We need a hospital delivery robot: a closed, locked cabinet that drives itself to the wards with meals and medicine, so that nobody has to walk into isolation rooms just to carry things. Plan on 300 a year and about €9,000 to build each one, with no more than €60,000 of tooling in total. We assemble in-house and have machining, sheet metal and welding. Outside we can get moulding, castings, extrusions, formed plastics, printed parts, plating, painting and circuit boards.

It carries 100 kg, 50 kg on each of two levels, and each level must take 530 x 325 mm trays or boxes 250 mm tall. Keep it within 700 mm wide, 1,050 long and 1,500 high, and under 150 kg empty. It should reach 1 m/s and run 9 hours on a charge, driving about half that time. Expect mopped floors, ramps of 1 in 12 and 10 mm steps at lift doors. It has to stop short of people, and the safety functions must reach PL d. It must charge on our existing dock: two sprung contacts 50 mm apart, standing 26 to 30 mm above the floor, 10 A.

Staff identify themselves with a card or a code and need a screen they can use standing. If the robot dies in a corridor, they must be able to get the goods out with a key and push it aside. The load space gets wiped with disinfectant every day. One technician should be able to service it where it stands, without tipping it over.

## Design

**What the corridor asks of it**

I specify 120 kg empty. My tally of the pieces runs nearer 130 kg, so I calculate with 230 kg loaded. A 1 in 12 ramp pulls with 230 x 9.81 x 0.083 = 187 N, and rolling takes about 40 N more. On 100 mm wheel radius that is 227 x 0.1 / 2 = 11.4 N m per drive wheel.

**Keeping grip on a mopped floor**

1. *Two drive wheels amidships, four castors.* It turns on the spot. Each drive wheel shares a rocker with a front castor: pivot at y 150, axle 150 behind it, castor swivel 150 ahead. The wheels then follow bumps and dips that run across the path; on a twisted floor one rear castor can lift. The swing of 5.5° either way gives 14 mm at the wheel.
2. *No springs.* I estimate 515 N on the two drive wheels when empty. A spring set for that gives 0.3 x 515 = 155 N of wet grip, less than the ramp's 187 N. With the rocker, 100 kg of goods adds 981 x 352/485 x 115/265 = 309 N to the wheels.
3. *Hub motors without gears.* Only 106 mm lies between the wheel and the chassis rib, and the rocker needs 48 of it. A coaxial gearmotor about 150 long doesn't fit. The bought 200 mm hub servo gives 12 N m rated and 36 peak, and turns at 115 rpm: 1.2 m/s. Its spring brakes hold 2 x 16 / 0.1 = 320 N.
4. *Rockers milled from 6061 bar.* One piece holds the bush bore, axle slot and castor thread in line. An S355 cap clamps the hollow axle. Its four M8 screws get only 8 N m, because the cap bears on that axle alone.

**A floor pan that carries everything**

5. *An 8 mm steel base plate with two welded ribs.* About 2,000 N over the 450 mm from pivots to rear castors makes 225 N m. The 80 x 4 ribs alone see 26 MPa. The 14 kg pack lies low behind the drive axle.

**A load space that can be wiped**

6. *A 304 stainless liner in a welded frame of 25 x 25 x 2 aluminium tube.* A self-supporting stainless body would need thicker sheet throughout, against the mass and cost aims. The liner's sides and roof are 4 mm clear of the frame's welds, and it is shimmed at its bolts. Inside it is 402 wide, 693 deep and 600 high.
7. *A lift-out shelf on two rails.* Each of three ribs takes 163 N over 0.4 m, or 8 N m. Its 24 x 2 leg alone sees 42 MPa. Flanges hang over the rails' ends, so the shelf can't slide out. Two folded end stops, 12 high, are spot-welded to the shelf and two to the liner's floor. A box is lifted over the front one and stands between them.
8. *Two doors, not one.* A single leaf would sweep 516 mm into the corridor; each of these is half that. Gooseneck arms carry the leaves round the edge of the front cover and open them 110°. Solenoid bolts lock them, and sprung switches push a freed door ajar. No wire crosses a door hinge.

**Large covers on a small tooling budget**

9. *Vacuum-formed ABS for most deep covers.* An injection tool for the 932 mm tall rear shell would use up the tooling money by itself. Forming needs draft, generous radii and trimmed edges. The surround and door skins bend in one direction only, so they are cut flat and bent hot over a form.
10. *Slotted tabs and sliding hooks.* They take up the scatter of formed sheet and leave 2 mm seams.

**Stopping before it touches anyone**

11. *A safety scanner in a slot round the front.* On a mopped level floor the tyres and rolling drag give 270 N, or 1.17 m/s². From 1.2 m/s, with 0.2 s of delay, it stops in 0.61 + 0.24 = 0.85 m, inside a 1.1 m field. Bumpers alone would need that much soft travel, so the 16 mm switching edges serve only at creeping speed.
12. *A two-channel safety controller.* It removes drive torque and opens two contactors in series. Sensors look down for stairs.

**Power, dock and leads**

13. *A 25.6 V, 60 Ah pack.* Nine tenths of its charge is 1,382 Wh; at an estimated mean of 145 W that lasts 9.5 h. Copper contacts stand 25 above the floor and ride up on the dock's springs. The rear bumper starts at 33, above them.
14. *One upright panel behind the cabinet.* Boards, contactors and safety controller share it. Its head leads rise behind the liner, and the computer's beside the cabinet. Motor leads leave through the hollow axles and need slack at the rockers.

**Making**

- Vacuum forming: rear shell, fascia, flanks, deck, collar, band, screen back, pedestal. One-sided tools; edges and openings are trimmed afterwards.
- Laser and press brake: plates, liner, end stops, door pans, forks, brackets, tabs, bumper carriers. Constant thickness and straight folds; precise holes are reamed.
- Laser only: lenses, rings and bezel in acrylic; hinge arms and clamps in steel plate. Lenses are then bent hot.
- Milling: rockers. Turning: pivot pins and charging contacts.
- Sawing: frame tubes and tapped hexagon posts. The frame is drilled after welding, so weld shrinkage doesn't shift its holes.
- Die cutting: foam seals. Circuit boards: placed and soldered outside.
- Bought: hub servos, drivers, castors, pack, scanner, safety controller, computer, display, camera, readers, locks, switching edges, switches and fasteners.

**Assembly and service**

1. Weld the ribs to the base; fit forks, buffers, rear castors and drivers.
2. Pin the rockers, screw in the front castors, clamp the motors, then fit the wheel arches.
3. Fit scanner, floor sensors, computer, fan, posts and top plate.
4. Slide the liner into the drilled frame, bolt on the shelf rails and hinge brackets, shim the liner at those bolts, lay in the shelf, and bolt the cabinet down.
5. Fit the panel, hang the doors, then fit the roof plate with locks and sensors.
6. Fit front covers, band, collar, deck, screen, bumpers and flanks.
7. Slide in the pack from behind, then the rear shell and the flank hatches.

For service, the hatches pull off by hand and give the main switch, door release and flank screws. The rear shell draws off backward and uncovers fuses, panel and pack.

**Check against the brief**

- Payload 100 kg: to be tested. The ribs have ample margin, 26 MPa against a yield point of 235; rails and liner floor need a proof load.
- Trays and boxes: met. A 530 x 325 box stands in 533 x 392, between end stops and bolt heads. Clear height is 277 below the shelf and 297 above. Lifting a box over the end stop leaves 277 - 250 - 12 = 15 mm.
- Size: met, 636 x 914 x 1,337 over bumpers and screen, within 700 x 1,050 x 1,500.
- Mass under 150 kg: 120 specified, about 130 by tally; to be weighed.
- Speed: met, 1.2 m/s against 1.
- 9 hours: 9.5 calculated, 9.2 with a second scanner; to be tested, as the mean power is an estimate.
- Ramp, climbing: to be tested wet with centred goods. The torque suffices, 11.4 of the 12 N m rated, with 36 for a short time, but the grip of 0.3 x (515 + 309) = 247 N is only 9% above the 227 needed. With all goods in the back half of the box it is missed: they add only 981 x 220/485 x 115/265 = 193 N, so wet grip is 0.3 x (515 + 193) = 212 N against 227. Without the end stops they could stand at the very back and add 981 x 179/485 x 115/265 = 157 N, which would make 202 N of grip. This stays open: either the hospital agrees to keep heavy goods in the middle of the box, which is still to be asked, or the rocker's pivot must move toward the axle, which brings tipping nearer.
- 10 mm step: to be tested. From rest I estimate 29 N m. With all goods in the cabinet's front half it would be 36, which is the motor's peak; in the front half of a box between the end stops it is 29 + 7 x 530/693 = 34. Starting there needs a dry floor; a wet step must be taken rolling. From rest it is missed, as 247 N of grip makes only 12 N m per wheel, so backing off for a run-up must be worked out.
- Stopping short of people: met by calculation on the level with centred goods, 0.85 of 1.1 m. With all goods at the back of the box the tyres give about 230 x 212/247 = 197 N, and it takes 0.94 m; whether the rest covers the scanner's measuring error is to be worked out, or the field must grow. Missed on a wet descent at full speed: 83 N net gives 0.36 m/s² and 2.2 m. Dry, the brakes leave 320 + 40 - 187 = 173 N, which still takes 1.2 m. So the safety controller must hold every descent to the 0.3 m/s limit, from a ramp signal still to be worked out. That stops it in 0.19 m with centred goods; with all goods at the back of the box the grip barely exceeds the ramp's pull, so that is to be tested. Missed backward too: at 0.1 m/s the rear edge stops it only on contact, and it rolls on for about 24 mm, more than a 16 mm edge can yield. Missed also when it turns on the spot, as the scanner doesn't see the rear corners swing. Both need a second safety scanner, with the two at diagonally opposite corners to see all round; it costs room, its price, 6 W and a stronger 24 V converter, as 41 + 15 + 6 = 62 W with a lock firing is more than the present 60. Its field may also see the dock, so how the robot backs in safely is to be worked out.
- PL d: to be assessed. Scanner and controller have that rating; the whole chain isn't validated, and the floor sensors, encoders and brakes are listed without one, so it must be calculated with them.
- Dock: spacing met, 50 apart; the 10 A pass through a 15 A fuse. The contacts are 25 high, so a spring standing 26 is pressed by only 1 mm; with worn tyres and uneven floors that is to be tested.
- Card, code and screen: met, with two readers and a touch screen leaning back 34°, its middle 1,237 above the floor.
- Dead robot: unlocking is met, as the key lifts both bolts by cable, with 12 mm of pull for a stroke of 10. Pushing aside works on the pack's last tenth of charge; it is missed with a truly flat pack, as the brakes stay shut. They need a hand release that shuts them again when let go; its lever on each brake, its cables past the rockers and its handle are to be worked out.
- Cleaning: liner, shelf and end stops are stainless; the doors' aluminium backs, the foam seals, the sealant round the end stops' feet and the ABS are to be tested with the disinfectants.
- Service standing: met for pack, fuses and panel. The drive wheels are clamped from below, so changing one needs a jack. The computer's screws lie under the top plate, so reaching them is to be tested.
- Cost and tooling: not costed; quotes at 300 a year, second scanner included, must be set against €9,000 and €60,000. Formed covers, folded sheet and sawn tube serve them.

The thinnest margin is tipping. With 100 kg in the cabinet's front half I estimate that the rear castors would lift at 1.55 m/s², against 320/230 = 1.4 from the brakes alone. Rolling drag adds about 0.17, and at 1.57 they would lift. So both levels have end stops that leave 693 - 2 x 80 = 533 mm, and a 530 mm box stands in the middle. Goods in its front half lie 693/4 - 530/4 = 41 mm further back, which holds the rear castors down with 981 x 0.041 = 40 N m more. Tipping must still be worked out and tested for a box packed to its front end. Heavy goods belong low and in the middle, since at the back they take grip from the drive wheels.

**Before it shares a corridor with patients**

The model that follows still lacks three changes: the second scanner, the ramp signal and the brakes' hand release. No robot may be released to a ward without them, or before the tipping test and the PL d validation: the first two keep it from hitting someone, and the hand release keeps a dead one from blocking the way.

design.py (build123d, millimetres) builds the pieces and their assembly, and ends with product, the parts list, where each made piece names the folder of its shop programs. Part 1 of 5:

FILE: design.py
"""Hospital delivery robot: a closed two-door cabinet on a differential base.

+y is forward, +x the robot's right, and the origin lies on the floor under the middle of the drive axle.
"""
import functools
import math

from build123d import *


# ---- Covers: formed hot from sheet. The deep ones thin toward their edges, and are drawn at their mean wall
WALL, SEAM, BOND = 3, 2, 0.15  # wall, gap between covers, glue line
HALF = 300
FRONT, FRONT_BOW, FRONT_CORNER = 440, 1200, 80
REAR, REAR_BOW, REAR_CORNER = -417, 1500, 110
SKIRT_Z, SLOT_Z, SLOT_TOP, WAIST_Z, RIM_Z, DECK_Z = 50, 163, 229, 984, 1035, 1102
SHELL_TOP = WAIST_Z - SEAM
FRONT_EDGE, FLANK_EDGE, FASCIA_EDGE, BAND_EDGE, GREY_EDGE = 339, 30, 262, 321, 45  # y of the upright seams
GREY_HALF, GREY_DRAFT = 288, 1.2  # the rear shell narrows by its draft
TAIL_FLARE, TAIL_BAND, TAIL_BLEND = 16, (68, 132), 190
STOP_Z, REAR_SENSOR_Z = 886, 230
FASCIA_Z, NOSE_TUCK, NOSE_Z, NOSE_ROUND, NOSE_DRAFT = 64, 20, 96, 16, 1.3
NECK_Y, NECK_BOW, NECK_LEAN = 372, 448, 10  # back wall of the scanner slot
SONAR_X, SONAR_Z, SONAR_D, REAR_SENSOR_D = (-226, -200, 200, 226), 255, 16, 24
RING_Z, SURROUND_D, RING_D, CENTRE_D, RING_T, FLANK_ROUND = 305, 550, 396, 366, 5, 10
RING_BORE, RING_LEAD, RING_LEAD_D = 346, (165, 260), 8  # the light strip's seat and its lead's hole
MAGNET, MAGNET_R, HAND_HOLE = (15, 2.5), 150, 80  # each ring's centre is a hatch on four pairs of magnets
EAR_AT, FLANK_SCREW, FLANK_TIE, TIE_BOSS = (92, 375), (115, 325), (-138, 345), 8  # (y, z) of what lies behind a hatch
COVER_SCREW_Z, COVER_SCREW_X, COVER_SCREW_ANGLE, COVER_HOLE, BRACKET_W = 912, 176, 48, 5.5, 16  # two screws in the rear shell, two in the surround's corners
SLOT_PLUG_Z, SLOT_PLUG_ANGLE, SLOT_PLUG_D = 205, 33, 5
CAP_TOP, CAP_INSET, CAP_TAPER, CAP_LEAN, CAP_OVERHANG, CAP_ROUND = 1110, 22, 2.8, 20, 12, 22
CROWN_R, CROWN_Y = 7000, -100
TRAY_Z, TRAY_INSET, TRAY_FRONT, TRAY_SLOPE, TRAY_BLEND, SCOOP_W = 1084, 62, 332, 32, 12, 280
COLLAR_HALF, COLLAR_LIP, COLLAR_GROOVE, COLLAR_BLEND = 294, 17, 14, 10
BAND_Z, WINDOW, READER, READER_X = 1041, (244, 44), (52, 46), 192
STATUS_X, STATUS_D = -105, 6
LENS_T, FRONT_LENS_Z, FRONT_LENS_X, FRONT_LENS_Y = 3, (100, 116, 128), (100, 130), 268
TAIL_LENS_Z, TAIL_LENS_X, TAIL_LENS_WRAP, TAIL_LENS_ROUND = (80, 110, 122), (63, 99), 32, 14
FRONT_LAMP, TAIL_LAMP, LAMP_LAP, LAMP_T = ((140, 284), (104, 124)), ((107, 211), (85, 117)), 3, 2  # x and z of what is open behind the lenses
CORNER_X = HALF - FRONT_CORNER
CORNER_Y = FRONT - FRONT_BOW + math.sqrt((FRONT_BOW - FRONT_CORNER) ** 2 - CORNER_X ** 2)
BAND_LEAN = math.degrees(math.atan(CAP_LEAN / (CAP_TOP - SHELL_TOP)))
BAND_Y = FRONT - (BAND_Z - SHELL_TOP) * math.tan(math.radians(BAND_LEAN))
TAB_T, TAB_W, TAB_H, TAB_HOLE, TAB_L = 2, 30, 18, 32, 44  # fixing tabs, bonded in a fixture
STUD_D, STUD_GRIP, GUIDE_GRIP, SIDE_STUD, HOOK_MOUTH = 5, 3, 6, 7, 12  # the rear shell and the flanks hang by hooks that slide under studs
HOOK_FLOAT, FLANK_SLIDE = (GUIDE_GRIP - TAB_T) / 2, 13  # only the top hooks carry; the others float on taller studs
BAND_TAB_X, BAND_TAB_HOLE, BAND_TAB_T, BAND_SLIDE, KEYHOLE_D, READER_GAP = 118, 128, 2.5, 12, 12.5, 1  # the band's nose rests on two posts, and slides back under their studs
BRIDGE_Y, BRIDGE_HALF, BRIDGE_DEEP, BRIDGE_LIP, BRIDGE_LEG, BRIDGE_SCREW = 327, 244, 30, 20, 28, (236, 311)  # carries the band's rear edge and both its ends

# ---- Screen
SCREEN, SCREEN_CORNER, SCREEN_DEEP, SCREEN_LEAN, SCREEN_AT = (420, 242), 30, 33, 34, (0, 163, 1237)
DISPLAY, BEZEL_T = (294, 166), 3
SCREEN_SEAT = SCREEN_DEEP + 0.18  # from the glass to the pedestal's top, with room for the formed walls' scatter
VESA, VESA_DOWN, VESA_BORE, SUPPORT_W, SUPPORT_T, SUPPORT_Y = 75, 42, 24, 100, 6, 184.5  # VESA 75 face
SCREEN_PLATE_T, DISPLAY_SCREWS = 2, (270, 120)
SUPPORT_SCREWS = [(x, y) for x in (-30, 30) for y in (208, 230)]
DECK_HOLE, DECK_HOLE_Y, UPSTAND = (116, 78, 8), 150, 10  # the hole's rim stands above the scoop, where the tray spills
PEDESTAL = [(TRAY_Z + 0.4, 76, 200, 108, 7), (1130, 82, 197, 104, 7), (1176, 89, 195, 102, 12), (1214, 102, 194, 99, 28), (1250, 126, 194, 92, 42)]  # z, back, front, half width, lean of the back
BUTTONS, BUTTON_HOLE = {"power": (150, 243), "reset": (115, 243), "brake": (-150, 243)}, 19.5

# ---- Doors
DOOR_HALF, DOOR_SILL, DOOR_TOP, DOOR_GAP, DOOR_SPLIT = 258, 272, 957, 3.5, 3
DOOR_BOW, DOOR_CORNERS, NOTCH = 1150, (90, 25), (220, 8)
DOOR_SWING, HINGE, HINGE_Z = 110, (278.5, 374.5), (431, 831)  # gooseneck hinges
HOOK_T, HOOK_RADII, HOOK_SPOKE, HOOK_STOP = 10, (38.5, 47), 245, 22
HINGE_FOOT, HINGE_FOOT_Y, HINGE_FOOT_SCREW, HINGE_TENON = (32, 56, 5), 392, 18, 12  # an arm's foot, and the nut plate inside the pan
HINGE_PIN, HINGE_THREAD, STOP_PIN, STOP_PIN_HOLE, STOP_SLOT, OVERTRAVEL, SETTING = 8, 6, 5, 4.97, 5.6, 1.5, 3  # overtravel in degrees; setting: the play of a slot
HINGE_T, HINGE_LEG, HINGE_BOLTS = 6, 60, (29, 49)
PAN_T, PAN_X, PAN_Y, PAN_Z, PAN_LIP, RIB_T = 1.5, (2.8, 222), 371, (318, 944), 20, 6
LOCK_AT, LOCK_BOLT, LOCK_STROKE, LOCK_SCREWS = (50, 400), (10, 10), 10, 21
LOCK_NOSE = (13, 13, 17)  # reaches through the roof plate, and guides the bolt to just above the door's rib
GUARD_AT, GUARD, GUARD_SCREWS = (55, 409), (100, 18, 14), (30, 12)  # stands between the finger notch and the bolt
DOOR_SWITCH_AT, DOOR_SWITCH, PLUNGER_D, PLUNGER_STROKE = (92, 405), (26, 38, 13), 6, 15
DOOR_SWITCH_SCREWS, DOOR_SWITCH_NECK, NECK_D = (9, -10), -29, 8

# ---- Chassis
BASE_Z, BASE_T, PLATE_HALF, PLATE_INSET = 100, 8, 274, 13
BASE_TOP = BASE_Z + BASE_T
EDGE_BREAK = 0.3  # on the cut edges of base plate and bumper carriers, which a hand meets under the skirt
TOP_Z, TOP_T = 300, 3
WEB_X, WEB_T, WEB_H, WEB_Y = 105, 4, 80, (-300, 225)  # the two long ribs
POST_AF, POST_X, POST_Y, FRONT_POST, SINK_D = 16, 250, (150, -150, -235), (65, 285), 17.92  # countersink for ISO 10642 M8
SLOT_POST, SMALL_POST_AF = (262, 248), 10
CLINCH_HOLE, CLINCH_H, STANDOFF_HOLE = 5.4, 2, 4.2  # self-clinching nut M4 and standoff M3
EAR_X, EAR_Y, EAR_TOP, EAR_RADIUS, KNOB_HOLE, SWITCH_SCREWS, RELEASE_D = 272, (55, 130), 402, 4, 34, 27, 19  # the top plate's ears: isolator on the right, door release on the left
CASTOR_H, CASTOR_D, CASTOR_TRAIL, CASTOR_STEM = 128, 100, 35, (12, 25)
FRONT_CASTOR, REAR_CASTOR, FRONT_WELL, REAR_WELL, CASTOR_SWEEP = (170, 300), (180, -300), 80, 58, 92  # the last three are radii that they need
CASTOR_SHIFT = 9  # a front castor's wheel moves this far forward as its rocker lifts it
SEAT_T, SEAT_R, SEAT_CORNER = 6, 72, 12
BATTERY, BATTERY_Y, TRAY_T, TRAY_SCREW_X, TRAY_SCREW_Y, TRAY_END = (170, 300, 180), -195, 2, 62, 170, 183
BATTERY_Z = BASE_TOP + TRAY_T
BATTERY_PAD, PAD_GAP = (36, 270, 6), 4  # the pad is squeezed by a third
DRIVER_AT, DRIVER_SCREWS = (-170, BASE_TOP + 42), 55
COMPUTER_Y, COMPUTER_SCREWS = 140, (172, 90)
FAN_AT, FAN_HOLES, SPEAKER_AT, SPEAKER_HOLES = (-187, -170), 71.5, (190, -168), 42
FRONT_FLOOR_SENSOR, REAR_FLOOR_SENSOR, FLOOR_SENSOR_Z, FLOOR_SENSOR_L, FLOOR_SENSOR_HOLE = (240, 378), (140, -392), 84, 50, 12.5
SCANNER_Y, SCANNER_D, SCANNER_LIFT, SCANNER_PLATE_T, SCANNER_PCD, SCANNER_FEET = 378, 84, 12, 3, 50, (108, 32)
SCANNER_Z = BASE_TOP + SCANNER_LIFT + SCANNER_PLATE_T
CABLE_HOLES, CABLE_HOLE_D = [(30, 280), (-112, -378)], 20  # leads of the switching edges and the charging contacts
RISER, RISER_D = (247, 190), 24  # the computer's leads rise beside the cabinet
TRUNK_Y, TRUNK_WINDOW = -378, (140, 24, 10)  # the panel's leads rise behind it
TRUNK = {"left drop": (-64, 3), "left lock": (-56, 4), "status": (-48, 3), "brake": (-40, 4), "brake sense": (-32, 3), "left door": (-24, 3), "right lock": (32, 4), "right door": (40, 3), "reset": (48, 3), "power": (56, 3), "right drop": (64, 3)}  # x and diameter
TIE_SLOTS = [(s * x, y) for s in (1, -1) for x in (94, 106, 124, 136) for y in (110, -80, -250)]

# ---- Electrical panel, upright behind the cabinet; places are from its middle, x to the right and y up
PANEL_Z, PANEL_HALF, PANEL_LIP, PANEL_SCREW_Y, RIVET_NUT = 500, 135, 15, 90, (6, 1)  # the rivet nut's hole and head
POWER_BOARD, POWER_BOARD_AT, CONTROL_BOARD, CONTROL_BOARD_AT, BOARD_T, BOARD_LIFT, BOARD_EDGE = (220, 130), (-25, -55), (170, 66), (-100, 70), 1.6, 8, 5
CONTACTOR_AT, CONTACTOR_SCREWS, CONTACTOR_STUD = [(182, -10), (122, -10)], 34, (11, 40)
SAFETY_AT, SAFETY_SCREWS, SAFETY_H = (80, 80), 62, 28

# Sockets on the two boards and the safety controller, from the middle of each
POWER_PLUGS = {
    "battery": (81, 45), "contactors": (64, 14), "precharge": (90, -58), "right drive": (45, 45), "left drive": (15, 45), "charger": (59, -40),
    "computer": (-22, -24), "control": (-76, 55), "scanner": (-50, 55), "brake": (26, -9), "right brake": (26, 1), "left brake": (13, 1),
    "brake stop": (36, -18), "brake relay": (26, -18),
}
DRIVE_FUSES, POWER_BOARD_POST = [(45, 24), (15, 24)], (POWER_BOARD[0] / 2 - BOARD_EDGE, 0)  # a seventh standoff, at the heavy end
CONTROL_PLUGS = {
    **{name: (x, 20) for name, x in zip(("left ring", "supply", "left drive", "left sonar", "link", "safety", "right sonar", "right drive", "right ring"), range(-68, 69, 17))},
    **{name: (x, -20) for name, x in zip(("left lamp", "fan", "left lock", "rear sonar", "pack", "status", "button", "right lock", "right lamp"), range(-68, 69, 17))},
}
SAFETY_PLUGS = {
    name: (x, y) for y, row in (
        (26, ("brake sense", "left door", "left drop", "stop", "right drop", "right door", "reset")),
        (0, ("supply", "left drive", "brake relay", "precharge", "scanner", "right drive", "first contactor")),
        (-26, ("rear left floor", "front left floor", "rear edge", "front edge", "front right floor", "rear right floor", "second contactor")),
    ) for name, x in zip(row, range(-45, 46, 15))
}

# ---- Drive units
WHEEL_X, WHEEL_D, WHEEL_W, AXLE_D, AXLE_FLATS, BRAKE = 247, 200, 64, 20, 18, (120, 20)
PIVOT_Y, PIVOT_Z, PIVOT_D, ARM_X, ARM_W, ARM_SWING = 150, 145, 15, FRONT_CASTOR[0], 48, 5.5
FORK_T, FORK_GAP, FORK_L, FORK_SCREWS, FORK_DOWEL, DOWEL = 5, 50.6, 50, (24, 30), 17, (5, 12)
DOWEL_SLOT = (6, 5.02)  # the fork's front dowel stands in a slot, which takes up the scatter of the dowels' pitch
CLAMP_T, CLAMP_L, CLAMP_SCREWS = 10, 64, (24, 42)  # the cap bears on the hollow axle alone: its four screws are tightened crosswise, to 8 N m
BUFFER_D, BUFFER_H, BUFFER_STUD, BUFFER_Y = 30, 15, (8, 10), (65, 205)
ARCH_T, ARCH_W, ARCH, ARCH_SCREW_Y = 1.5, WHEEL_W + 3, [(110, 165), (55, 222)], 122  # its edge keeps the rear shell off the wheel
LEAD_X, LEAD_NOTCH = 121, (112, 50)  # a motor's lead rises here, in a notch of the base plate (x, width) that it clears at any stroke

# ---- Bumpers: each strip is a switching edge on a rigid carrier; the rear one stands proud of the stop button
BUMPER_Z, BUMPER_W, BUMPER_END, BUMPER_OUT, BUMPER_GRIP = (52, 78), 16, 322, 18, 7
REAR_BUMPER_Z, REAR_BUMPER_END, REAR_BUMPER_FLARE = (33, 49), -330, 23
CARRIER_T, CARRIER_Z, CARRIER_Y, REAR_CARRIER_Z, REAR_CARRIER_Y = 4, 57, 376, 40, -350
FRONT_TONGUE_HALF, REAR_TONGUE_HALF = 70, 85
FRONT_CARRIER_SCREWS = [(x, CARRIER_Y - back) for x in (-35, 35) for back in (22, 47)]
REAR_CARRIER_SCREWS = [(x, REAR_CARRIER_Y + 22) for x in (-65, 65)]
CONTACT_X, CONTACT_Y, CONTACT_BLOCK, CONTACT_SCREW_X = 25, -392, (120, 36, 10), 51

# ---- Cabinet
TUBE, TUBE_WALL, TUBE_CORNER, FRAME_IN, FRAME_Y, FRAME_TOP = 25, 2, 1, 206, (-330, 364), 959
FRAME_Z = TOP_Z + TOP_T
FRAME_X, FRAME_OUT = FRAME_IN + TUBE / 2, FRAME_IN + TUBE
UPRIGHT_Y = (FRAME_Y[1] - TUBE / 2, sum(FRAME_Y) / 2, FRAME_Y[0] + TUBE / 2)
FLOOR_RAIL_Y = (*UPRIGHT_Y, *POST_Y[:2])
FOOT_L, ROOF_BOLT_Y = 39, (270, -70, -240)
SPACER_D, SPACER_HOLE, SPACER_L = 8, 8.1, TUBE - TUBE_WALL  # in the tube, wherever a bolt clamps it
LINER_GAP, LINER_HOLE, WASHER_T = 4, 7, 1.2  # the liner slides in clear of the frame's welds, and is shimmed at its bolts
LINER_T, LINER_HALF, LINER_Z, LINER_LAP, JAMB_T = 1, FRAME_IN - LINER_GAP, (FRAME_Z + TUBE, FRAME_TOP - TUBE - LINER_GAP), 18, 1.5
SHELF_Z, SHELF_T, SHELF_RAIL_T, SHELF_BOLT_Z, SHELF_RIB_PITCH = 630, 2, 2, 610, 170
END_STOP, END_STOP_T, BOX_ROOM = (360, 20, 12), 1.5, 533  # width, foot and height; a box of 530 stands between two of them
# Both seals are soft skinned foam, 2 kPa at 30%. With its switch's plunger, which throws it 20 mm ajar, a shut door bears on its bolt with 14 N.
GASKET_T, GASKET_W, GASKET_OPENING = 8, 8, (2 * (FRAME_IN + 2), LINER_Z[1] - LINER_Z[0], 3)
CENTRE_SEAL = (GASKET_W, PAN_Z[1] - PAN_Z[0], 1)
GASKET_OUTSIDE = (GASKET_OPENING[0] + 2 * GASKET_W, GASKET_OPENING[1] + 2 * GASKET_W, GASKET_OPENING[2] + GASKET_W)
ROOF_T = 5
ROOF_TOP = FRAME_TOP + ROOF_T
DECK_POST_X, DECK_POST_Y, FRONT_DECK_POST_Y = 190, (-285, -10), 240
SENSOR_Y, SENSOR_SCREWS, SENSOR_FOOT_SCREWS = 372, 22, [(x, -42) for x in (-11, 11)]
CAMERA_AT, CAMERA_TILT = (0, 380, 1058), 20  # the middle of its back; it sees the floor from 0.9 m ahead
DROP_AT, DROP_TILT, DROP_TOE, DROP_W, DROP_NOSE, DROP_SCREWS = (82, 398, 1054), 35, 6, 26, 20, (77, 93)  # two sensors behind the window see the wheels' tracks 1.6 m ahead of the castors
ANTENNA_AT, BAND_STANDOFF = (218, -150), 20

LOW = (Align.CENTER, Align.CENTER, Align.MIN)
HIGH = (Align.CENTER, Align.CENTER, Align.MAX)
SIDES = (1, -1)  # right, left
UP, DOWN, AHEAD, BACK, RIGHT, LEFT = (0, 0, 1), (0, 0, -1), (0, 1, 0), (0, -1, 0), (1, 0, 0), (-1, 0, 0)
CLEAR = {3: 3.4, 4: 4.5, 5: 5.5, 6: 6.6, 8: 9}


# ======================================================================== shared features
def sin(degrees):
    return math.sin(math.radians(degrees))


def cos(degrees):
    return math.cos(math.radians(degrees))


def tan(degrees):
    return math.tan(math.radians(degrees))


def facing(point, way):
    """A place whose z axis points along way."""
    return Plane(origin=point, z_dir=way).location


def at(points, z, way=UP):
    return [facing((x, y, z), way) for x, y in points]


def grid(across, along, x=0.0, y=0.0):
    return [(x + i * across / 2, y + j * along / 2) for i in SIDES for j in SIDES]


def both(points):
    """The points on the right, then their mirror images on the left."""
    return [(s * p[0], *p[1:]) for s in SIDES for p in points]


def plan(inset=0.0, half=HALF, taper=0.0, front=FRONT, rear=REAR, corners=(FRONT_CORNER, REAR_CORNER)):
    """The body from above: bowed ends, round corners, and flanks that stand half out at y = 0 and open forward by taper degrees."""
    side, lean = half - inset, 600 * tan(taper)
    with BuildSketch(mode=Mode.PRIVATE) as outline:
        Polygon((side - lean, -600), (side + lean, 600), (-side - lean, 600), (lean - side, -600), align=None)
        for centre, bow in ((front - FRONT_BOW, FRONT_BOW), (rear + REAR_BOW, REAR_BOW)):
            with Locations((0, centre)):
                Circle(bow - inset, mode=Mode.INTERSECT)
        fillet(outline.vertices().sort_by(Axis.Y)[-2:], corners[0] - inset)
        fillet(outline.vertices().sort_by(Axis.Y)[:2], corners[1] - inset)
    return outline.sketch


def nose_plan(inset=0.0):
    return plan(inset, HALF + FASCIA_EDGE * tan(NOSE_DRAFT), -NOSE_DRAFT)


def grey_plan(inset=0.0, flare=0.0):
    return Pos(0, -flare) * plan(inset, GREY_HALF, GREY_DRAFT)


def corner_centre(outline, end):
    """Middle of the right corner's radius at the front (end = 1) or the rear (end = -1)."""
    arcs = [e for e in outline.edges().filter_by(GeomType.CIRCLE) if e.radius < 200 and e.arc_center.X > 0 and e.arc_center.Y * end > 0]
    return arcs[0].arc_center


def region(x=(-400, 400), y=(-600, 600), z=(0, 1500)):
    """The room between these limits, to trim a cover by."""
    return Solid.make_box(x[1] - x[0], y[1] - y[0], z[1] - z[0], Plane((x[0], y[0], z[0])))


def bores(places, d, depth, proud=0.0):
    """Round holes that go in at each place, against its z axis."""
    return [Solid.make_cylinder(d / 2, depth + proud, Plane(place * Pos(0, 0, -depth))) for place in places]


def bent(points, t, radius=None):
    """Section of a sheet t thick, folded along this middle line; the inside radius is t unless given."""
    with BuildSketch(mode=Mode.PRIVATE) as section:
        with BuildLine():
            FilletPolyline(*points, radius=(radius or t) + t / 2)
        trace(line_width=t)
    return Sketch([f if f.normal_at().Z > 0 else -f for f in section.sketch.clean().faces()])


def drawn_up(outline, rows, blend):
    """An outline drawn upward, level all the way, along a line of (shift in y, z) with blended bends."""
    with BuildPart(mode=Mode.PRIVATE) as body:
        with BuildLine(Plane.YZ) as path:
            FilletPolyline(*rows, radius=blend)
        sweep(Pos(0, *rows[0]) * outline, path.wire(), normal=UP)
    return body.part


def on_front(x, z, inset=0.0, front=FRONT):
    """A place on the bowed front, its y axis pointing out."""
    angle = math.degrees(math.asin(x / (FRONT_BOW - inset)))
    return Location((x, front - FRONT_BOW + (FRONT_BOW - inset) * cos(angle), z), (0, 0, -angle))


def on_rear(x, z, inset=0.0, flare=0.0):
    angle = math.degrees(math.asin(x / (REAR_BOW - inset)))
    return Location((x, REAR - flare + REAR_BOW - (REAR_BOW - inset) * cos(angle), z), (0, 0, 180 + angle))


def on_grey_side(side, y, z, inset=0.0, flare=0.0):
    return Location((side * (GREY_HALF - inset + (y + flare) * tan(GREY_DRAFT)), y, z), (0, 0, -side * (90 + GREY_DRAFT)))


def on_nose_side(side, y, z, inset=0.0):
    return Location((side * (HALF - inset + (FASCIA_EDGE - y) * tan(NOSE_DRAFT)), y, z), (0, 0, -side * (90 - NOSE_DRAFT)))


def on_corner(side, angle, z, inset=0.0):
    return Location((side * CORNER_X, CORNER_Y, z), (0, 0, -side * angle)) * Pos(0, FRONT_CORNER - inset)


def on_flank(side, y, z, inset=0.0):
    return Location((side * (HALF - inset), y, z), (0, 0, -side * 90))


OUTWARD = Rot(-90, 0, 0)  # turns a z axis to point out of a cover
TURNED_OVER = Rot(0, 180, 0)
GLUED = WALL + BOND
SCREEN_PLACE = Location(SCREEN_AT, (SCREEN_LEAN - 90, 0, 0))  # z out of the glass, y down its face
BAND_PLACE = Location((0, BAND_Y, BAND_Z), (BAND_LEAN, 0, 0))
SONARS = [on_front(x, SONAR_Z) * OUTWARD for x in SONAR_X]
CAMERA_PLACE = Location(CAMERA_AT, (-CAMERA_TILT, 0, 0))
DROP_BRACKETS = [Location((s * DROP_AT[0], DROP_AT[1], ROOF_TOP), (0, 0, -s * DROP_TOE)) for s in SIDES]
DROP_SEAT = Location((0, 0, DROP_AT[2] - ROOF_TOP), (-DROP_TILT, 0, 0)) * OUTWARD  # on its bracket, z along the beam
PANEL_PLACE = Location((0, FRAME_Y[0] - RIVET_NUT[1], PANEL_Z), (90, 0, 0))  # z points to the rear
NOSE_CORNER, TAIL_CORNER = corner_centre(nose_plan(), 1), corner_centre(grey_plan(0, TAIL_FLARE), -1)
SLOT_PLUGS = [Location((0, NECK_Y - NECK_BOW, SLOT_PLUG_Z), (0, 0, -s * SLOT_PLUG_ANGLE)) * Pos(0, NECK_BOW - (SLOT_PLUG_Z - SLOT_Z + 20) * tan(NECK_LEAN)) * Rot(NECK_LEAN, 0, 0) * OUTWARD for s in SIDES]
COVER_SCREWS = [p * OUTWARD for p in (*(on_corner(s, COVER_SCREW_ANGLE, COVER_SCREW_Z, -0.05) for s in SIDES), *(on_rear(s * COVER_SCREW_X, COVER_SCREW_Z) for s in SIDES))]
FLANK_TIES = [on_grey_side(s, *FLANK_TIE) * OUTWARD for s in SIDES]

# Tabs and hooks: each has its origin on the glue line, level with its own face toward the plate that holds it, or away from it on the fascia's tabs
FASCIA_TABS = [*(on_front(s * 92, BASE_Z - TAB_T, GLUED) for s in SIDES), *(on_nose_side(s, 310, BASE_Z - TAB_T, GLUED) for s in SIDES)]
SURROUND_TABS = [on_front(s * 144, ROOF_TOP, GLUED) for s in SIDES]
SLOT_ROOF_TABS = [on_front(x, SLOT_TOP + WALL, GLUED) for x in (-160, 0, 160)]
REAR_HOOKS, REAR_LOW_HOOKS = [on_rear(s * 130, ROOF_TOP, GLUED) for s in SIDES], [on_rear(s * 60, BASE_Z - HOOK_FLOAT, GLUED, TAIL_FLARE) for s in SIDES]
SIDE_HOOKS, SIDE_LOW_HOOKS = [on_grey_side(s, -40, ROOF_TOP, GLUED) for s in SIDES], [on_grey_side(s, -195, BASE_Z - HOOK_FLOAT, GLUED, TAIL_FLARE) for s in SIDES]
FLANK_HIGH_HOOKS = [on_flank(s, y, ROOF_TOP, GLUED) for s in SIDES for y in (85, 240)]
FLANK_MID_HOOKS, FLANK_LOW_HOOKS = [on_flank(s, 300, FRAME_Z + CLINCH_H + HOOK_FLOAT, GLUED) for s in SIDES], [on_flank(s, 200, BASE_Z - HOOK_FLOAT, GLUED) for s in SIDES]
COVER_BRACKETS = [*(on_corner(s, COVER_SCREW_ANGLE, ROOF_TOP, WALL + 0.42) for s in SIDES), *(on_rear(s * COVER_SCREW_X, ROOF_TOP) * Pos(0, -WALL - 0.02) for s in SIDES)]  # their edges touch the bowed covers
BAND_TABS = [on_front(s * BAND_TAB_X, ROOF_TOP + BAND_STANDOFF, GLUED + 0.1, FRONT - SEAM * tan(BAND_LEAN)) for s in SIDES]


def tab_holes(tabs, reach=TAB_HOLE):
    return [tuple((tab * Pos(0, -reach)).position)[:2] for tab in tabs]


def side_studs(hooks):
    """Each stands in its hook's forward slot."""
    return tab_holes([p * Pos(-math.copysign(SIDE_STUD, p.position.X), 0) for p in hooks])


BASE_TAB_HOLES, ROOF_TAB_HOLES = tab_holes(FASCIA_TABS), tab_holes(SURROUND_TABS + COVER_BRACKETS)
STUDS = tab_holes(REAR_HOOKS) + side_studs(SIDE_HOOKS + FLANK_HIGH_HOOKS)
LOW_STUDS, MID_STUDS = tab_holes(REAR_LOW_HOOKS) + side_studs(SIDE_LOW_HOOKS + FLANK_LOW_HOOKS), side_studs(FLANK_MID_HOOKS)
BAND_TAB_HOLES, BAND_STUDS, BRIDGE_HOLES = tab_holes(BAND_TABS, BAND_TAB_HOLE), tab_holes(BAND_TABS), both([BRIDGE_SCREW])

# Hole patterns that two or more pieces share
CASTORS = both([FRONT_CASTOR, REAR_CASTOR])
SEAT_HOLES = [(SEAT_R * cos(a), SEAT_R * sin(a)) for a in (90, 210, 330)]
SEAT_SCREWS = both([(REAR_CASTOR[0] + x, REAR_CASTOR[1] + y) for x, y in SEAT_HOLES])
CABINET_POSTS, FRONT_POSTS, SLOT_POSTS = both([(POST_X, y) for y in POST_Y]), both([FRONT_POST]), both([SLOT_POST])
FORK_HOLES, FORK_DOWELS = both(grid(*FORK_SCREWS, ARM_X, PIVOT_Y)), both([(ARM_X, PIVOT_Y + s * FORK_DOWEL) for s in SIDES])
BUFFERS = both([(ARM_X, y) for y in BUFFER_Y])
ARCH_HOLES, FLOOR_SENSORS = grid(2 * WHEEL_X, 2 * ARCH_SCREW_Y), both([FRONT_FLOOR_SENSOR, REAR_FLOOR_SENSOR])
FRONT_SWEEPS = both([(FRONT_CASTOR[0], FRONT_CASTOR[1] + CASTOR_SHIFT)])
TRAY_STUDS, TRAY_HOLES = both([(TRAY_SCREW_X, BATTERY_Y + TRAY_SCREW_Y)]), both([(TRAY_SCREW_X, BATTERY_Y - TRAY_SCREW_Y)])
STRAP_HOLES = [(0, BATTERY_Y + s * TRAY_SCREW_Y) for s in SIDES]
COMPUTER_HOLES = grid(*COMPUTER_SCREWS, 0, COMPUTER_Y)
FAN_SCREWS, SPEAKER_SCREWS = grid(FAN_HOLES, FAN_HOLES, *FAN_AT), grid(SPEAKER_HOLES, SPEAKER_HOLES, *SPEAKER_AT)
SWITCH_HOLES = [(EAR_AT[0] + s * SWITCH_SCREWS, EAR_AT[1]) for s in SIDES]
SCANNER_FOOT_HOLES = grid(*SCANNER_FEET, 0, SCANNER_Y)
SCANNER_HOLES = [(SCANNER_PCD / 2 * cos(a), SCANNER_PCD / 2 * sin(a)) for a in (90, 210, 330)]
BOARD_HOLES = [p for (w, h), (x, y) in ((POWER_BOARD, POWER_BOARD_AT), (CONTROL_BOARD, CONTROL_BOARD_AT)) for p in grid(w - 2 * BOARD_EDGE, h - 2 * BOARD_EDGE, x, y) + [(x, y + s * (h / 2 - BOARD_EDGE)) for s in SIDES]]
BOARD_HOLES += [(POWER_BOARD_AT[0] + POWER_BOARD_POST[0], POWER_BOARD_AT[1] + POWER_BOARD_POST[1])]
PANEL_HOLES = grid(2 * FRAME_X, 2 * PANEL_SCREW_Y)
PANEL_STUDS = [(x, y + s * CONTACTOR_SCREWS) for x, y in CONTACTOR_AT for s in SIDES] + [(SAFETY_AT[0] + s * SAFETY_SCREWS, SAFETY_AT[1]) for s in SIDES]
DECK_POSTS, FRONT_DECK_POSTS = both([(DECK_POST_X, y) for y in DECK_POST_Y]), both([(DECK_POST_X, FRONT_DECK_POST_Y)])
ROOF_BOLTS = both([(FRAME_X, y) for y in ROOF_BOLT_Y])
LOCKS = both([LOCK_AT])
LOCK_HOLES = [(x + s * LOCK_SCREWS, y) for x, y in LOCKS for s in SIDES]
GUARD_HOLES = [(GUARD_AT[0] + s * GUARD_SCREWS[0], GUARD_AT[1] + GUARD_SCREWS[1]) for s in SIDES]
DOOR_SWITCHES, DOOR_SWITCH_NECKS = both([DOOR_SWITCH_AT]), both([(DOOR_SWITCH_AT[0], DOOR_SWITCH_AT[1] + DOOR_SWITCH_NECK)])
DOOR_SWITCH_HOLES = [(x + s * DOOR_SWITCH_SCREWS[0], y + DOOR_SWITCH_SCREWS[1]) for x, y in DOOR_SWITCHES for s in SIDES]
SENSOR_X = (0, READER_X, -READER_X)  # depth camera, card reader, code reader
SENSOR_FOOT_HOLES = [(x + dx, SENSOR_Y + dy) for x in SENSOR_X for dx, dy in SENSOR_FOOT_SCREWS]
DROP_HOLES = [hole for reach in DROP_SCREWS for hole in tab_holes(DROP_BRACKETS, reach)]
VESA_HOLES = grid(VESA, VESA, 0, VESA_DOWN)
SCREEN_HOLES = [(VESA_HOLES, CLEAR[4]), ([(0, VESA_DOWN)], VESA_BORE)]  # screws, cable
DISPLAY_HOLES = grid(*DISPLAY_SCREWS)
SCREEN_BACK_HOLES = [*SCREEN_HOLES, (DISPLAY_HOLES, CLEAR[4])]
HINGE_SEAT = HOOK_T / 2 + 1  # from a hinge arm's middle down to its bracket
HINGE_FOOT_HOLES = [(0, s * HINGE_FOOT_SCREW) for s in SIDES]
HINGE_BOLT_Z = [z - HINGE_SEAT - down for z in HINGE_Z for down in HINGE_BOLTS]
LINER_BOLTS = [(UPRIGHT_Y[0], z) for z in HINGE_BOLT_Z] + [(y, SHELF_BOLT_Z) for y in UPRIGHT_Y]
DRIVER_HOLES = [(DRIVER_AT[0] + s * DRIVER_SCREWS, DRIVER_AT[1] - BASE_TOP) for s in SIDES]
BASE_TAPS = {  # thread: places
    BUFFER_STUD[0]: BUFFERS, 6: SEAT_SCREWS + FORK_HOLES + TRAY_HOLES + FRONT_CARRIER_SCREWS + REAR_CARRIER_SCREWS,
    4: BASE_TAB_HOLES + LOW_STUDS + TRAY_STUDS + ARCH_HOLES + COMPUTER_HOLES + FAN_SCREWS + SCANNER_FOOT_HOLES, 3: SPEAKER_SCREWS,
}
ROOF_TAPS = {5: ROOF_BOLTS + SUPPORT_SCREWS, 4: ROOF_TAB_HOLES + STUDS + BAND_TAB_HOLES + BAND_STUDS + BRIDGE_HOLES + LOCK_HOLES + SENSOR_FOOT_HOLES + DROP_HOLES}


# ======================================================================== covers
# Each body is the cover's skin as one solid; with inset = WALL it is the room inside, and the shape of the forming tool.
@functools.cache
def rear_body(inset):
    rows = [(0, SKIRT_Z - 33), (-TAIL_FLARE, TAIL_BAND[0]), (-TAIL_FLARE, TAIL_BAND[1]), (0, TAIL_BLEND), (0, WAIST_Z + 33)]
    return drawn_up(grey_plan(inset), rows, 40)


REAR_HOLES = [([facing((0, REAR, STOP_Z), BACK)], 22.5), ([facing((0, REAR, REAR_SENSOR_Z), BACK)], REAR_SENSOR_D + 0.5), (COVER_SCREWS[2:], COVER_HOLE), (FLANK_TIES, TIE_BOSS + 0.5)]
TAIL_WINDOW_D = TAIL_LAMP[1][1] - TAIL_LAMP[1][0]  # three round windows to a lamp: the shell is too deep for the router
TAIL_WINDOWS = [on_rear(s * (sum(TAIL_LAMP[0]) / 2 + k * (TAIL_WINDOW_D + 3.5)), sum(TAIL_LAMP[1]) / 2, 0, TAIL_FLARE) * OUTWARD for s in SIDES for k in (-1, 0, 1)]


def make_rear_shell():
    with BuildPart() as shell:
        add(rear_body(0))
        add(rear_body(WALL), mode=Mode.SUBTRACT)
        add(region(y=(-600, GREY_EDGE), z=(SKIRT_Z, SHELL_TOP)), mode=Mode.INTERSECT)
        for places, d in REAR_HOLES:  # stop button, rear sensor, screws, bonded nuts
            add(bores(places, d, 6, 2), mode=Mode.SUBTRACT)
        add(bores(TAIL_WINDOWS, TAIL_WINDOW_D, 12, 2), mode=Mode.SUBTRACT)
    return shell.part


@functools.cache
def fascia_body(inset):
    nose = drawn_up(nose_plan(inset), [(-NOSE_TUCK, SKIRT_Z), (0, NOSE_Z), (0, SLOT_Z + 20)], 20)
    with BuildPart(mode=Mode.PRIVATE) as body:
        add(nose)
        split(bisect_by=Plane((0, FRONT, SLOT_Z - inset), z_dir=(0, sin(NOSE_DRAFT), cos(NOSE_DRAFT))), keep=Keep.BOTTOM)  # floor of the slot
        fillet(body.faces().sort_by(Axis.Z)[-1].edges(), NOSE_ROUND - inset)
        add(region(y=(FASCIA_EDGE - 3, 600)), mode=Mode.INTERSECT)
        neck = Solid.make_cone(NECK_BOW - inset, NECK_BOW - inset - 100 * tan(NECK_LEAN), 100, Plane((0, NECK_Y - NECK_BOW, SLOT_Z - 20)))
        add(neck & region(y=(FASCIA_EDGE - 3, 600)))
    return body.part


def scanner_notch():
    with BuildSketch(mode=Mode.PRIVATE) as notch:
        SlotCenterPoint((0, SCANNER_Y - 40), (0, SCANNER_Y), SCANNER_D + 4)
    return notch.sketch


def lamp_windows():
    """Right and left, as (x, z)."""
    (x0, x1), (z0, z1) = FRONT_LAMP
    with BuildSketch(mode=Mode.PRIVATE) as windows:
        with Locations(*both([((x0 + x1) / 2, (z0 + z1) / 2)])):
            RectangleRounded(x1 - x0, z1 - z0, 7)
    return windows.sketch


def make_fascia():
    notch, windows = scanner_notch(), lamp_windows()
    with BuildPart() as shell:
        add(fascia_body(0))
        add(fascia_body(WALL), mode=Mode.SUBTRACT)
        add(region(y=(FASCIA_EDGE, 600), z=(FASCIA_Z, SLOT_TOP - 1)), mode=Mode.INTERSECT)
        extrude(Pos(0, 0, SLOT_Z - 10) * notch, 100, mode=Mode.SUBTRACT)
        extrude(Plane.XZ * windows, 500, dir=AHEAD, mode=Mode.SUBTRACT)
        add(bores(SLOT_PLUGS, SLOT_PLUG_D, 6, 2), mode=Mode.SUBTRACT)
    return shell.part


def door_outline(grow=0.0):
    """Both doors seen from the front, as (x, z)."""
    with BuildSketch(mode=Mode.PRIVATE) as outline:
        with Locations((0, DOOR_TOP + grow)):
            Rectangle(2 * (DOOR_HALF + grow), 800, align=(Align.CENTER, Align.MAX))
        with Locations((0, DOOR_SILL + DOOR_BOW)):
            Circle(DOOR_BOW + grow, mode=Mode.INTERSECT)
        fillet(outline.vertices().sort_by(Axis.Y)[:2], DOOR_CORNERS[0] + grow)
        fillet(outline.vertices().sort_by(Axis.Y)[-2:], DOOR_CORNERS[1] + grow)
    return outline.sketch


def leaf_outline():
    """The right door, with its half of the finger notch."""
    with BuildSketch(mode=Mode.PRIVATE) as leaf:
        add(door_outline())
        with Locations((DOOR_SPLIT / 2, 0)):
            Rectangle(HALF, 2000, align=Align.MIN, mode=Mode.INTERSECT)
        Polygon((0, DOOR_TOP - NOTCH[1]), (NOTCH[0] / 2, DOOR_TOP - NOTCH[1]), (NOTCH[0] / 2 + 3 * NOTCH[1], DOOR_TOP + NOTCH[1]), (0, DOOR_TOP + NOTCH[1]), align=None, mode=Mode.SUBTRACT)
        fillet([v for v in leaf.vertices() if abs(v.X - NOTCH[0] / 2) < 0.1], 12)
    return leaf.sketch


def front_skin(within):
    """The faces of the bowed front that lie within this solid."""
    faces = [f for f in extrude(plan(), WAIST_Z).faces().filter_by(GeomType.CYLINDER) if f.center().Y > 0]
    return [part for f in faces if (common := f & within) for part in common.faces()]


def make_surround():
    skin = front_skin(region(y=(FRONT_EDGE, 600), z=(SLOT_TOP, SHELL_TOP)))
    doorway = Plane.XZ * door_outline(DOOR_GAP)
    with BuildPart() as panel:
        thicken(Sketch(skin), -WALL)
        extrude(doorway, 600, dir=AHEAD, mode=Mode.SUBTRACT)
        add(bores(SONARS, SONAR_D, 6, 2) + bores(COVER_SCREWS[:2], COVER_HOLE, 6, 2), mode=Mode.SUBTRACT)
    return panel.part


def make_right_door():
    skin = front_skin(extrude(Plane.XZ * leaf_outline(), 600, dir=AHEAD))
    with BuildPart() as panel:
        thicken(Sketch(skin), -WALL)
    return panel.part


def make_left_door():
    right = make_right_door()
    with BuildPart() as panel:
        add(mirror(right, Plane.YZ, mode=Mode.PRIVATE))
    return panel.part


def make_slot_roof():
    with BuildPart() as roof:
        with BuildSketch(Plane.XY.offset(SLOT_TOP)) as outline:
            add(plan(WALL + 0.5))
            with Locations((0, SLOT_POST[1] - 12)):
                Rectangle(800, 400, align=(Align.CENTER, Align.MIN), mode=Mode.INTERSECT)
            with Locations((0, NECK_Y - NECK_BOW)):  # open behind the slot's back wall
                Circle(NECK_BOW - 50, mode=Mode.SUBTRACT)
            fillet(outline.vertices().group_by(Axis.Y)[0], 4)
            with Locations(*SLOT_POSTS):
                Circle(CLEAR[4] / 2, mode=Mode.SUBTRACT)
        extrude(amount=WALL)
    return roof.part


@functools.cache
def flank_body(inset):
    with BuildPart(mode=Mode.PRIVATE) as body:
        with BuildSketch(Plane.YZ.offset(HALF - 12)) as outline:
            with Locations((FLANK_EDGE + inset, inset)):
                Rectangle(FRONT_EDGE - 2 * inset, WAIST_Z + 30 - 2 * inset, align=Align.MIN)
            with Locations((0, RING_Z)):
                Circle(SURROUND_D / 2 - inset)
            fillet(outline.vertices().filter_by_position(Axis.X, FLANK_EDGE - 1, FLANK_EDGE + 5).filter_by_position(Axis.Y, RING_Z, 700), 14 + inset)
        extrude(amount=12 - inset)
        fillet(body.faces().sort_by(Axis.X)[-1].edges(), FLANK_ROUND - inset)
        floor = RING_D / 2 + 1 + inset * tan(20)  # recess for the light ring
        add(Solid.make_cone(floor, floor + 10 / tan(40), 10, Plane((HALF - RING_T - inset, 0, RING_Z), z_dir=RIGHT)), mode=Mode.SUBTRACT)
    return body.part


FASCIA_NOTCH = (FASCIA_EDGE - SEAM, SLOT_TOP, 4)  # y, z and radius of the corner that the fascia takes from each flank
FLANK_HOLES = [(RING_LEAD, RING_LEAD_D), (FLANK_SCREW, COVER_HOLE), (FLANK_TIE, STUD_D + 1.5)]


@functools.cache
def make_right_flank():
    with BuildPart() as shell:
        add(flank_body(0))
        add(flank_body(WALL), mode=Mode.SUBTRACT)
        add(region(x=(HALF - FLANK_ROUND + 0.5, 400), y=(-600, FRONT_EDGE - SEAM), z=(SKIRT_Z, SHELL_TOP)), mode=Mode.INTERSECT)
        with BuildSketch(Plane.YZ):
            with Locations(FASCIA_NOTCH[:2]):
                RectangleRounded(200, 300, FASCIA_NOTCH[2], align=(Align.MIN, Align.MAX))
            for place, d in (*FLANK_HOLES, (EAR_AT, HAND_HOLE)):
                with Locations(place):
                    Circle(d / 2)
        extrude(amount=400, mode=Mode.SUBTRACT)
    return shell.part


def make_left_flank():
    with BuildPart() as shell:
        add(mirror(make_right_flank(), Plane.YZ, mode=Mode.PRIVATE))
    return shell.part


def make_light_ring():
    with BuildPart() as ring:
        with BuildSketch():
            Circle(RING_D / 2)
            Circle(RING_BORE / 2, mode=Mode.SUBTRACT)
        extrude(amount=RING_T)
    return ring.part


def make_ring_centre():
    with BuildPart() as centre:
        with BuildSketch():
            Circle(CENTRE_D / 2)
        extrude(amount=WALL)
    return centre.part


def cap_plan(inset, z):
    up = (z - SHELL_TOP) / (CAP_TOP - SHELL_TOP)
    return plan(inset, HALF - up * CAP_INSET, -up * CAP_TAPER, FRONT - up * CAP_LEAN, REAR - CAP_OVERHANG * (1 - up / 2))


@functools.cache
def cap_body(inset):
    """Deck and sensor band together: walls that lean in toward the front, under a crowned top with a tray in it."""
    low, high = (Pos(0, 0, z) * cap_plan(inset, z) for z in (SHELL_TOP, CAP_TOP))
    wider = inset * tan(TRAY_SLOPE / 2)
    tray = [Pos(0, 0, TRAY_Z - inset + rise) * plan(TRAY_INSET - wider - rise / tan(TRAY_SLOPE), HALF - CAP_INSET, -CAP_TAPER, TRAY_FRONT, REAR - CAP_OVERHANG / 2, (100, REAR_CORNER)) for rise in (0, 22)]
    with BuildPart(mode=Mode.PRIVATE) as body:
        loft([low, high], ruled=True)
        with BuildSketch(Plane.YZ):
            with BuildLine():
                crown = CenterArc((CROWN_Y, DECK_Z - CROWN_R), CROWN_R - inset, 85, 10)
                Polyline(crown @ 1, (-700, 900), (500, 900), crown @ 0)
            make_face()
        extrude(amount=400, both=True, mode=Mode.INTERSECT)
        fillet(body.faces().sort_by(Axis.Z)[-1].edges(), CAP_ROUND - inset)
        loft(tray, ruled=True, mode=Mode.SUBTRACT)
        fillet(body.edges(Select.NEW), TRAY_BLEND + WALL - inset)
        fillet(body.faces().filter_by(Plane.XY).sort_by(Axis.Z)[-1].edges(), TRAY_BLEND + inset)
        with BuildSketch(Plane.XZ.offset(-REAR - 70)) as scoop:  # the rim dips at the rear
            with Locations((0, TRAY_Z + 4 - inset)):
                Trapezoid(SCOOP_W + 2 * 20 / tan(20) + 2 * inset * tan(10), 20, 20, rotation=180, align=(Align.CENTER, Align.MAX))
            fillet(scoop.vertices().group_by(Axis.Y)[0], 4 * TRAY_BLEND + inset)
        extrude(amount=100, mode=Mode.SUBTRACT)
        fillet(body.edges(Select.NEW), 8 - inset)
        with BuildSketch(Plane.XY.offset(TRAY_Z + UPSTAND - inset)):  # upstand under the pedestal
            with Locations((0, DECK_HOLE_Y)):
                rim = WALL + 1 - inset * tan(41)  # its wall leans 8 degrees
                RectangleRounded(DECK_HOLE[0] + 2 * rim, DECK_HOLE[1] + 2 * rim, DECK_HOLE[2] + rim)
        extrude(amount=-UPSTAND - 1, taper=-8)
        fillet(body.edges(Select.NEW), 2 + inset)
        fillet(body.faces().filter_by(Plane.XY).sort_by(Axis.Z)[-1].edges(), WALL + 1 - inset)
    return body.part


def make_deck():
    with BuildPart() as shell:
        add(cap_body(0))
        add(cap_body(WALL), mode=Mode.SUBTRACT)
        add(region(y=(-600, BAND_EDGE - SEAM), z=(WAIST_Z, 1200)), mode=Mode.INTERSECT)
        add(region(y=(-600, FLANK_EDGE), z=(0, RIM_Z)), mode=Mode.SUBTRACT)  # the rear half ends over the groove
        with BuildSketch(Plane.XY.offset(TRAY_Z)):
            with Locations((0, DECK_HOLE_Y)):
                RectangleRounded(*DECK_HOLE)
            with Locations(*BUTTONS.values()):
                Circle(BUTTON_HOLE / 2)
            with Locations(*DECK_POSTS, *FRONT_DECK_POSTS):
                Circle(CLEAR[4] / 2)
        extrude(amount=UPSTAND + 1, both=True, mode=Mode.SUBTRACT)
    return shell.part

def band_windows():
    """Camera window and the openings of the two readers, as (x, z)."""
    with BuildSketch(mode=Mode.PRIVATE) as windows:
        with Locations((0, BAND_Z)):
            SlotOverall(*WINDOW)
            with Locations((READER_X, 0), (-READER_X, 0)):
                RectangleRounded(READER[0] + 2 * READER_GAP, READER[1] + 2 * READER_GAP, 5 + READER_GAP)
    return windows.sketch


def make_band():
    with BuildPart() as shell:
        add(cap_body(0))
        add(cap_body(WALL), mode=Mode.SUBTRACT)
        add(region(y=(BAND_EDGE, 600), z=(WAIST_Z, 1200)), mode=Mode.INTERSECT)
        extrude(Plane.XZ.offset(-380) * band_windows(), 100, dir=AHEAD, mode=Mode.SUBTRACT)
    return shell.part


WINDOW_T, WINDOW_LAP = 2, 4
WINDOW_BOW = (FRONT_BOW - GLUED) / cos(BAND_LEAN)
WINDOW_ANGLE = math.degrees((WINDOW[0] + 2 * WINDOW_LAP) / WINDOW_BOW)
STATUS_PLACE = Location((0, -WINDOW_BOW, 0), (0, 0, -math.degrees(STATUS_X / WINDOW_BOW))) * Pos(0, WINDOW_BOW) * OUTWARD  # on the pane


def make_camera_window():
    with BuildPart() as pane:
        with BuildSketch(Plane.YZ):
            Rectangle(WINDOW_T, WINDOW[1] + 2 * WINDOW_LAP, align=(Align.MAX, Align.CENTER))
        axis = Axis((0, -WINDOW_BOW, 0), UP)
        revolve(axis=axis, revolution_arc=WINDOW_ANGLE / 2)
        mirror(about=Plane.YZ)
        add(bores([STATUS_PLACE], STATUS_D, WINDOW_T + 1, 1), mode=Mode.SUBTRACT)
    return pane.part


@functools.cache
def collar_body(inset):
    """Lip and groove under the rear half of the deck's rim."""
    lip = WAIST_Z + COLLAR_LIP - inset * tan(22)
    rows = [(SHELL_TOP - 4, 0), (lip, 1.2), (lip + COLLAR_GROOVE, COLLAR_GROOVE), (TRAY_Z - WALL - inset, COLLAR_GROOVE + 8)]
    sections = [Pos(0, 0, z) * plan(inset + step, COLLAR_HALF, 0, 160, REAR - 6) for z, step in rows]
    with BuildPart(mode=Mode.PRIVATE) as body:
        loft(sections, ruled=True)
        for (z, _), radius in zip(rows[1:], (COLLAR_BLEND + WALL - inset, COLLAR_BLEND + inset, 12 - inset)):
            fillet(body.edges().filter_by_position(Axis.Z, z - 0.01, z + 0.01), radius)
    return body.part


def make_collar():
    with BuildPart() as shell:
        add(collar_body(0))
        add(collar_body(WALL), mode=Mode.SUBTRACT)
        add(region(y=(-600, FLANK_EDGE - SEAM), z=(WAIST_Z, 1200)), mode=Mode.INTERSECT)
        add(bores([Pos(x, y, TRAY_Z) for x, y in DECK_POSTS], CLEAR[4], 10), mode=Mode.SUBTRACT)
    return shell.part


def cover_strip(outline, outer, inner, z, within):
    """What lies between two insets of a cover's outline, within these corners."""
    with BuildPart(mode=Mode.PRIVATE) as strip:
        with BuildSketch(Plane.XY.offset(z[0])):
            add(outline(outer))
            add(outline(inner), mode=Mode.SUBTRACT)
            Polygon(*within, align=None, mode=Mode.INTERSECT)
        extrude(amount=z[1] - z[0])
    return strip.part


def tail_plan(inset):
    return grey_plan(inset, TAIL_FLARE)


def lens_waist(x, z):
    """A lens is narrow between its two lamps."""
    return Plane.XZ * Polygon((-x[1], z[0]), (x[1], z[0]), (x[0], z[1]), (-x[0], z[1]), align=None, mode=Mode.PRIVATE)


def make_front_lens():
    middle, end = (FRONT_LENS_Y + (x - HALF) * tan(NOSE_DRAFT) for x in (0, 400))
    waist = lens_waist(FRONT_LENS_X, FRONT_LENS_Z)
    with BuildPart() as lens:
        add(cover_strip(nose_plan, -BOND - LENS_T, -BOND, FRONT_LENS_Z[::2], [(0, middle), (400, end), (400, 500), (-400, 500), (-400, end)]))
        extrude(waist, 500, dir=AHEAD, mode=Mode.SUBTRACT)
    return lens.part


def make_tail_lens():
    x, y = TAIL_CORNER.X + 200 * sin(TAIL_LENS_WRAP), TAIL_CORNER.Y - 200 * cos(TAIL_LENS_WRAP)
    waist = lens_waist(TAIL_LENS_X, TAIL_LENS_Z)
    with BuildPart() as lens:
        add(cover_strip(tail_plan, -BOND - LENS_T, -BOND, TAIL_LENS_Z[::2], [(-x, y), (x, y), (TAIL_CORNER.X, TAIL_CORNER.Y), (-TAIL_CORNER.X, TAIL_CORNER.Y)]))
        fillet(lens.edges().filter_by(lambda e: abs(e.length - LENS_T) < 0.01), TAIL_LENS_ROUND)
        extrude(waist, 500, dir=BACK, mode=Mode.SUBTRACT)
    return lens.part


def lamp_panel(outline, lamp, y):
    """A flexible LED panel inside the right window, about its own middle height."""
    (x0, x1), (z0, z1) = lamp
    half = (z1 - z0) / 2 + LAMP_LAP
    return cover_strip(outline, GLUED, GLUED + LAMP_T, (-half, half), [(x0 - LAMP_LAP, y[0]), (x1 + LAMP_LAP, y[0]), (x1 + LAMP_LAP, y[1]), (x0 - LAMP_LAP, y[1])])


def tab_blank():
    with BuildPart(mode=Mode.PRIVATE) as tab:
        with BuildSketch(Plane.YZ):
            add(bent([(-TAB_L, TAB_T / 2), (-TAB_T / 2, TAB_T / 2), (-TAB_T / 2, TAB_H)], TAB_T))
        extrude(amount=TAB_W / 2, both=True)
    return tab.part


def make_tab():
    with BuildPart() as tab:
        add(tab_blank())
        with BuildSketch():
            with Locations((0, -TAB_HOLE)):
                SlotCenterToCenter(SETTING, CLEAR[4], rotation=90)
        extrude(amount=TAB_T, mode=Mode.SUBTRACT)
    return tab.part


def make_cover_bracket():
    """Hangs over the roof plate's edge, and takes a cover's screw in a clinch nut."""
    drop = COVER_SCREW_Z - ROOF_TOP
    with BuildPart() as bracket:
        with BuildSketch(Plane.YZ):
            add(bent([(-TAB_L, TAB_T / 2), (-TAB_T / 2, TAB_T / 2), (-TAB_T / 2, drop - 10)], TAB_T))
        extrude(amount=BRACKET_W / 2, both=True)
        with BuildSketch():
            with Locations((0, -TAB_HOLE)):
                SlotCenterToCenter(SETTING, CLEAR[4], rotation=90)
        extrude(amount=TAB_T, mode=Mode.SUBTRACT)
        add(bores([facing((0, 0, drop), AHEAD)], CLINCH_HOLE, TAB_T), mode=Mode.SUBTRACT)
    return bracket.part


def hook(seats, depth):
    """A tab with a flared slot from each seat out to its edge."""
    r = STUD_D / 2 + 0.4
    with BuildPart(mode=Mode.PRIVATE) as tab:
        add(tab_blank())
        with BuildSketch():
            with Locations(*seats):
                Circle(r)
                Polygon((0, r), (0, -r), (2, -r), (depth + 0.5, -HOOK_MOUTH / 2), (depth + 0.5, HOOK_MOUTH / 2), (2, r), align=None)
        extrude(amount=TAB_T, mode=Mode.SUBTRACT)
    return tab.part


def make_rear_hook():
    return hook([Location((0, -TAB_HOLE), -90)], TAB_L - TAB_HOLE)


def make_side_hook():
    """Slotted from both edges, to serve right and left."""
    return hook([Location((s * SIDE_STUD, -TAB_HOLE), 90 - 90 * s) for s in SIDES], TAB_W / 2 - SIDE_STUD)


def make_band_tab():
    """Its keyhole takes the stud at the nose, and its tail a screw under the deck."""
    t, r = BAND_TAB_T, STUD_D / 2 + 0.4
    with BuildPart() as tab:
        with BuildSketch(Plane.YZ):
            heel = -t / 2 * (1 / cos(BAND_LEAN) + tan(BAND_LEAN))
            add(bent([(-BAND_TAB_HOLE - 10, t / 2), (heel, t / 2), (heel - 22 * tan(BAND_LEAN), t / 2 + 22)], t))
        extrude(amount=TAB_W / 2, both=True)
        with BuildSketch():
            with Locations((0, -BAND_TAB_HOLE)):
                SlotCenterToCenter(SETTING, CLEAR[4], rotation=90)
            with Locations((0, -TAB_HOLE)):
                Circle(r)
                Polygon((r, 0), (-r, 0), (-r, -2), (-r - 1.5, -BAND_SLIDE), (r + 1.5, -BAND_SLIDE), (r, -2), align=None)
            with Locations((0, -TAB_HOLE - BAND_SLIDE)):
                Circle(KEYHOLE_D / 2)
        extrude(amount=t, mode=Mode.SUBTRACT)
    return tab.part


def make_band_bridge():
    """A portal: its lip is bonded under the band's crown, and its two feet are screwed to the roof plate."""
    t, lip_middle = TAB_T, BRIDGE_LIP / 2
    slope = math.degrees(math.asin((BRIDGE_Y + lip_middle - CROWN_Y) / CROWN_R))
    top = DECK_Z - CROWN_R + CROWN_R * cos(slope) - (GLUED + t / 2) / cos(slope) + lip_middle * tan(slope) - ROOF_TOP
    screw = BRIDGE_SCREW[1] - BRIDGE_Y
    with BuildPart() as bridge:
        with BuildSketch(Plane.YZ):
            add(bent([(screw - 9, t / 2), (0, t / 2), (0, top), (BRIDGE_LIP, top - BRIDGE_LIP * tan(slope))], t))
        extrude(amount=BRIDGE_HALF, both=True)
        with BuildSketch(Plane.XZ):
            RectangleRounded(2 * (BRIDGE_HALF - BRIDGE_LEG), 2 * (top - BRIDGE_DEEP), 12)
        extrude(amount=2 * screw, both=True, mode=Mode.SUBTRACT)
        with BuildSketch():
            with Locations(*both([(BRIDGE_SCREW[0], screw)])):
                SlotCenterToCenter(SETTING, CLEAR[4], rotation=90)
        extrude(amount=t, mode=Mode.SUBTRACT)
    return bridge.part


# ======================================================================== screen
@functools.cache
def screen_body(inset):
    with BuildPart(mode=Mode.PRIVATE) as body:
        with BuildSketch():
            RectangleRounded(SCREEN[0] - 2 * inset + 0.6, SCREEN[1] - 2 * inset + 0.6, SCREEN_CORNER - inset)
        extrude(amount=inset - SCREEN_DEEP, taper=6)
        fillet(body.faces().sort_by(Axis.Z)[0].edges(), 20 - inset)
    return body.part


def make_screen_back():
    with BuildPart() as shell:
        add(screen_body(0))
        add(screen_body(WALL), mode=Mode.SUBTRACT)
        split(bisect_by=Plane.XY.offset(-BEZEL_T - BOND), keep=Keep.BOTTOM)
        for points, d in SCREEN_BACK_HOLES:
            with Locations(*points):
                Hole(d / 2)
    return shell.part


def make_screen_plate():
    """Spreads the clamp of the four screws over the screen's back."""
    with BuildPart() as plate:
        with BuildSketch():
            with Locations((0, VESA_DOWN)):
                RectangleRounded(SUPPORT_W, SUPPORT_W, 8)
            for points, d in SCREEN_HOLES:
                add(punch(points, d), mode=Mode.SUBTRACT)
        extrude(amount=SCREEN_PLATE_T)
    return plate.part
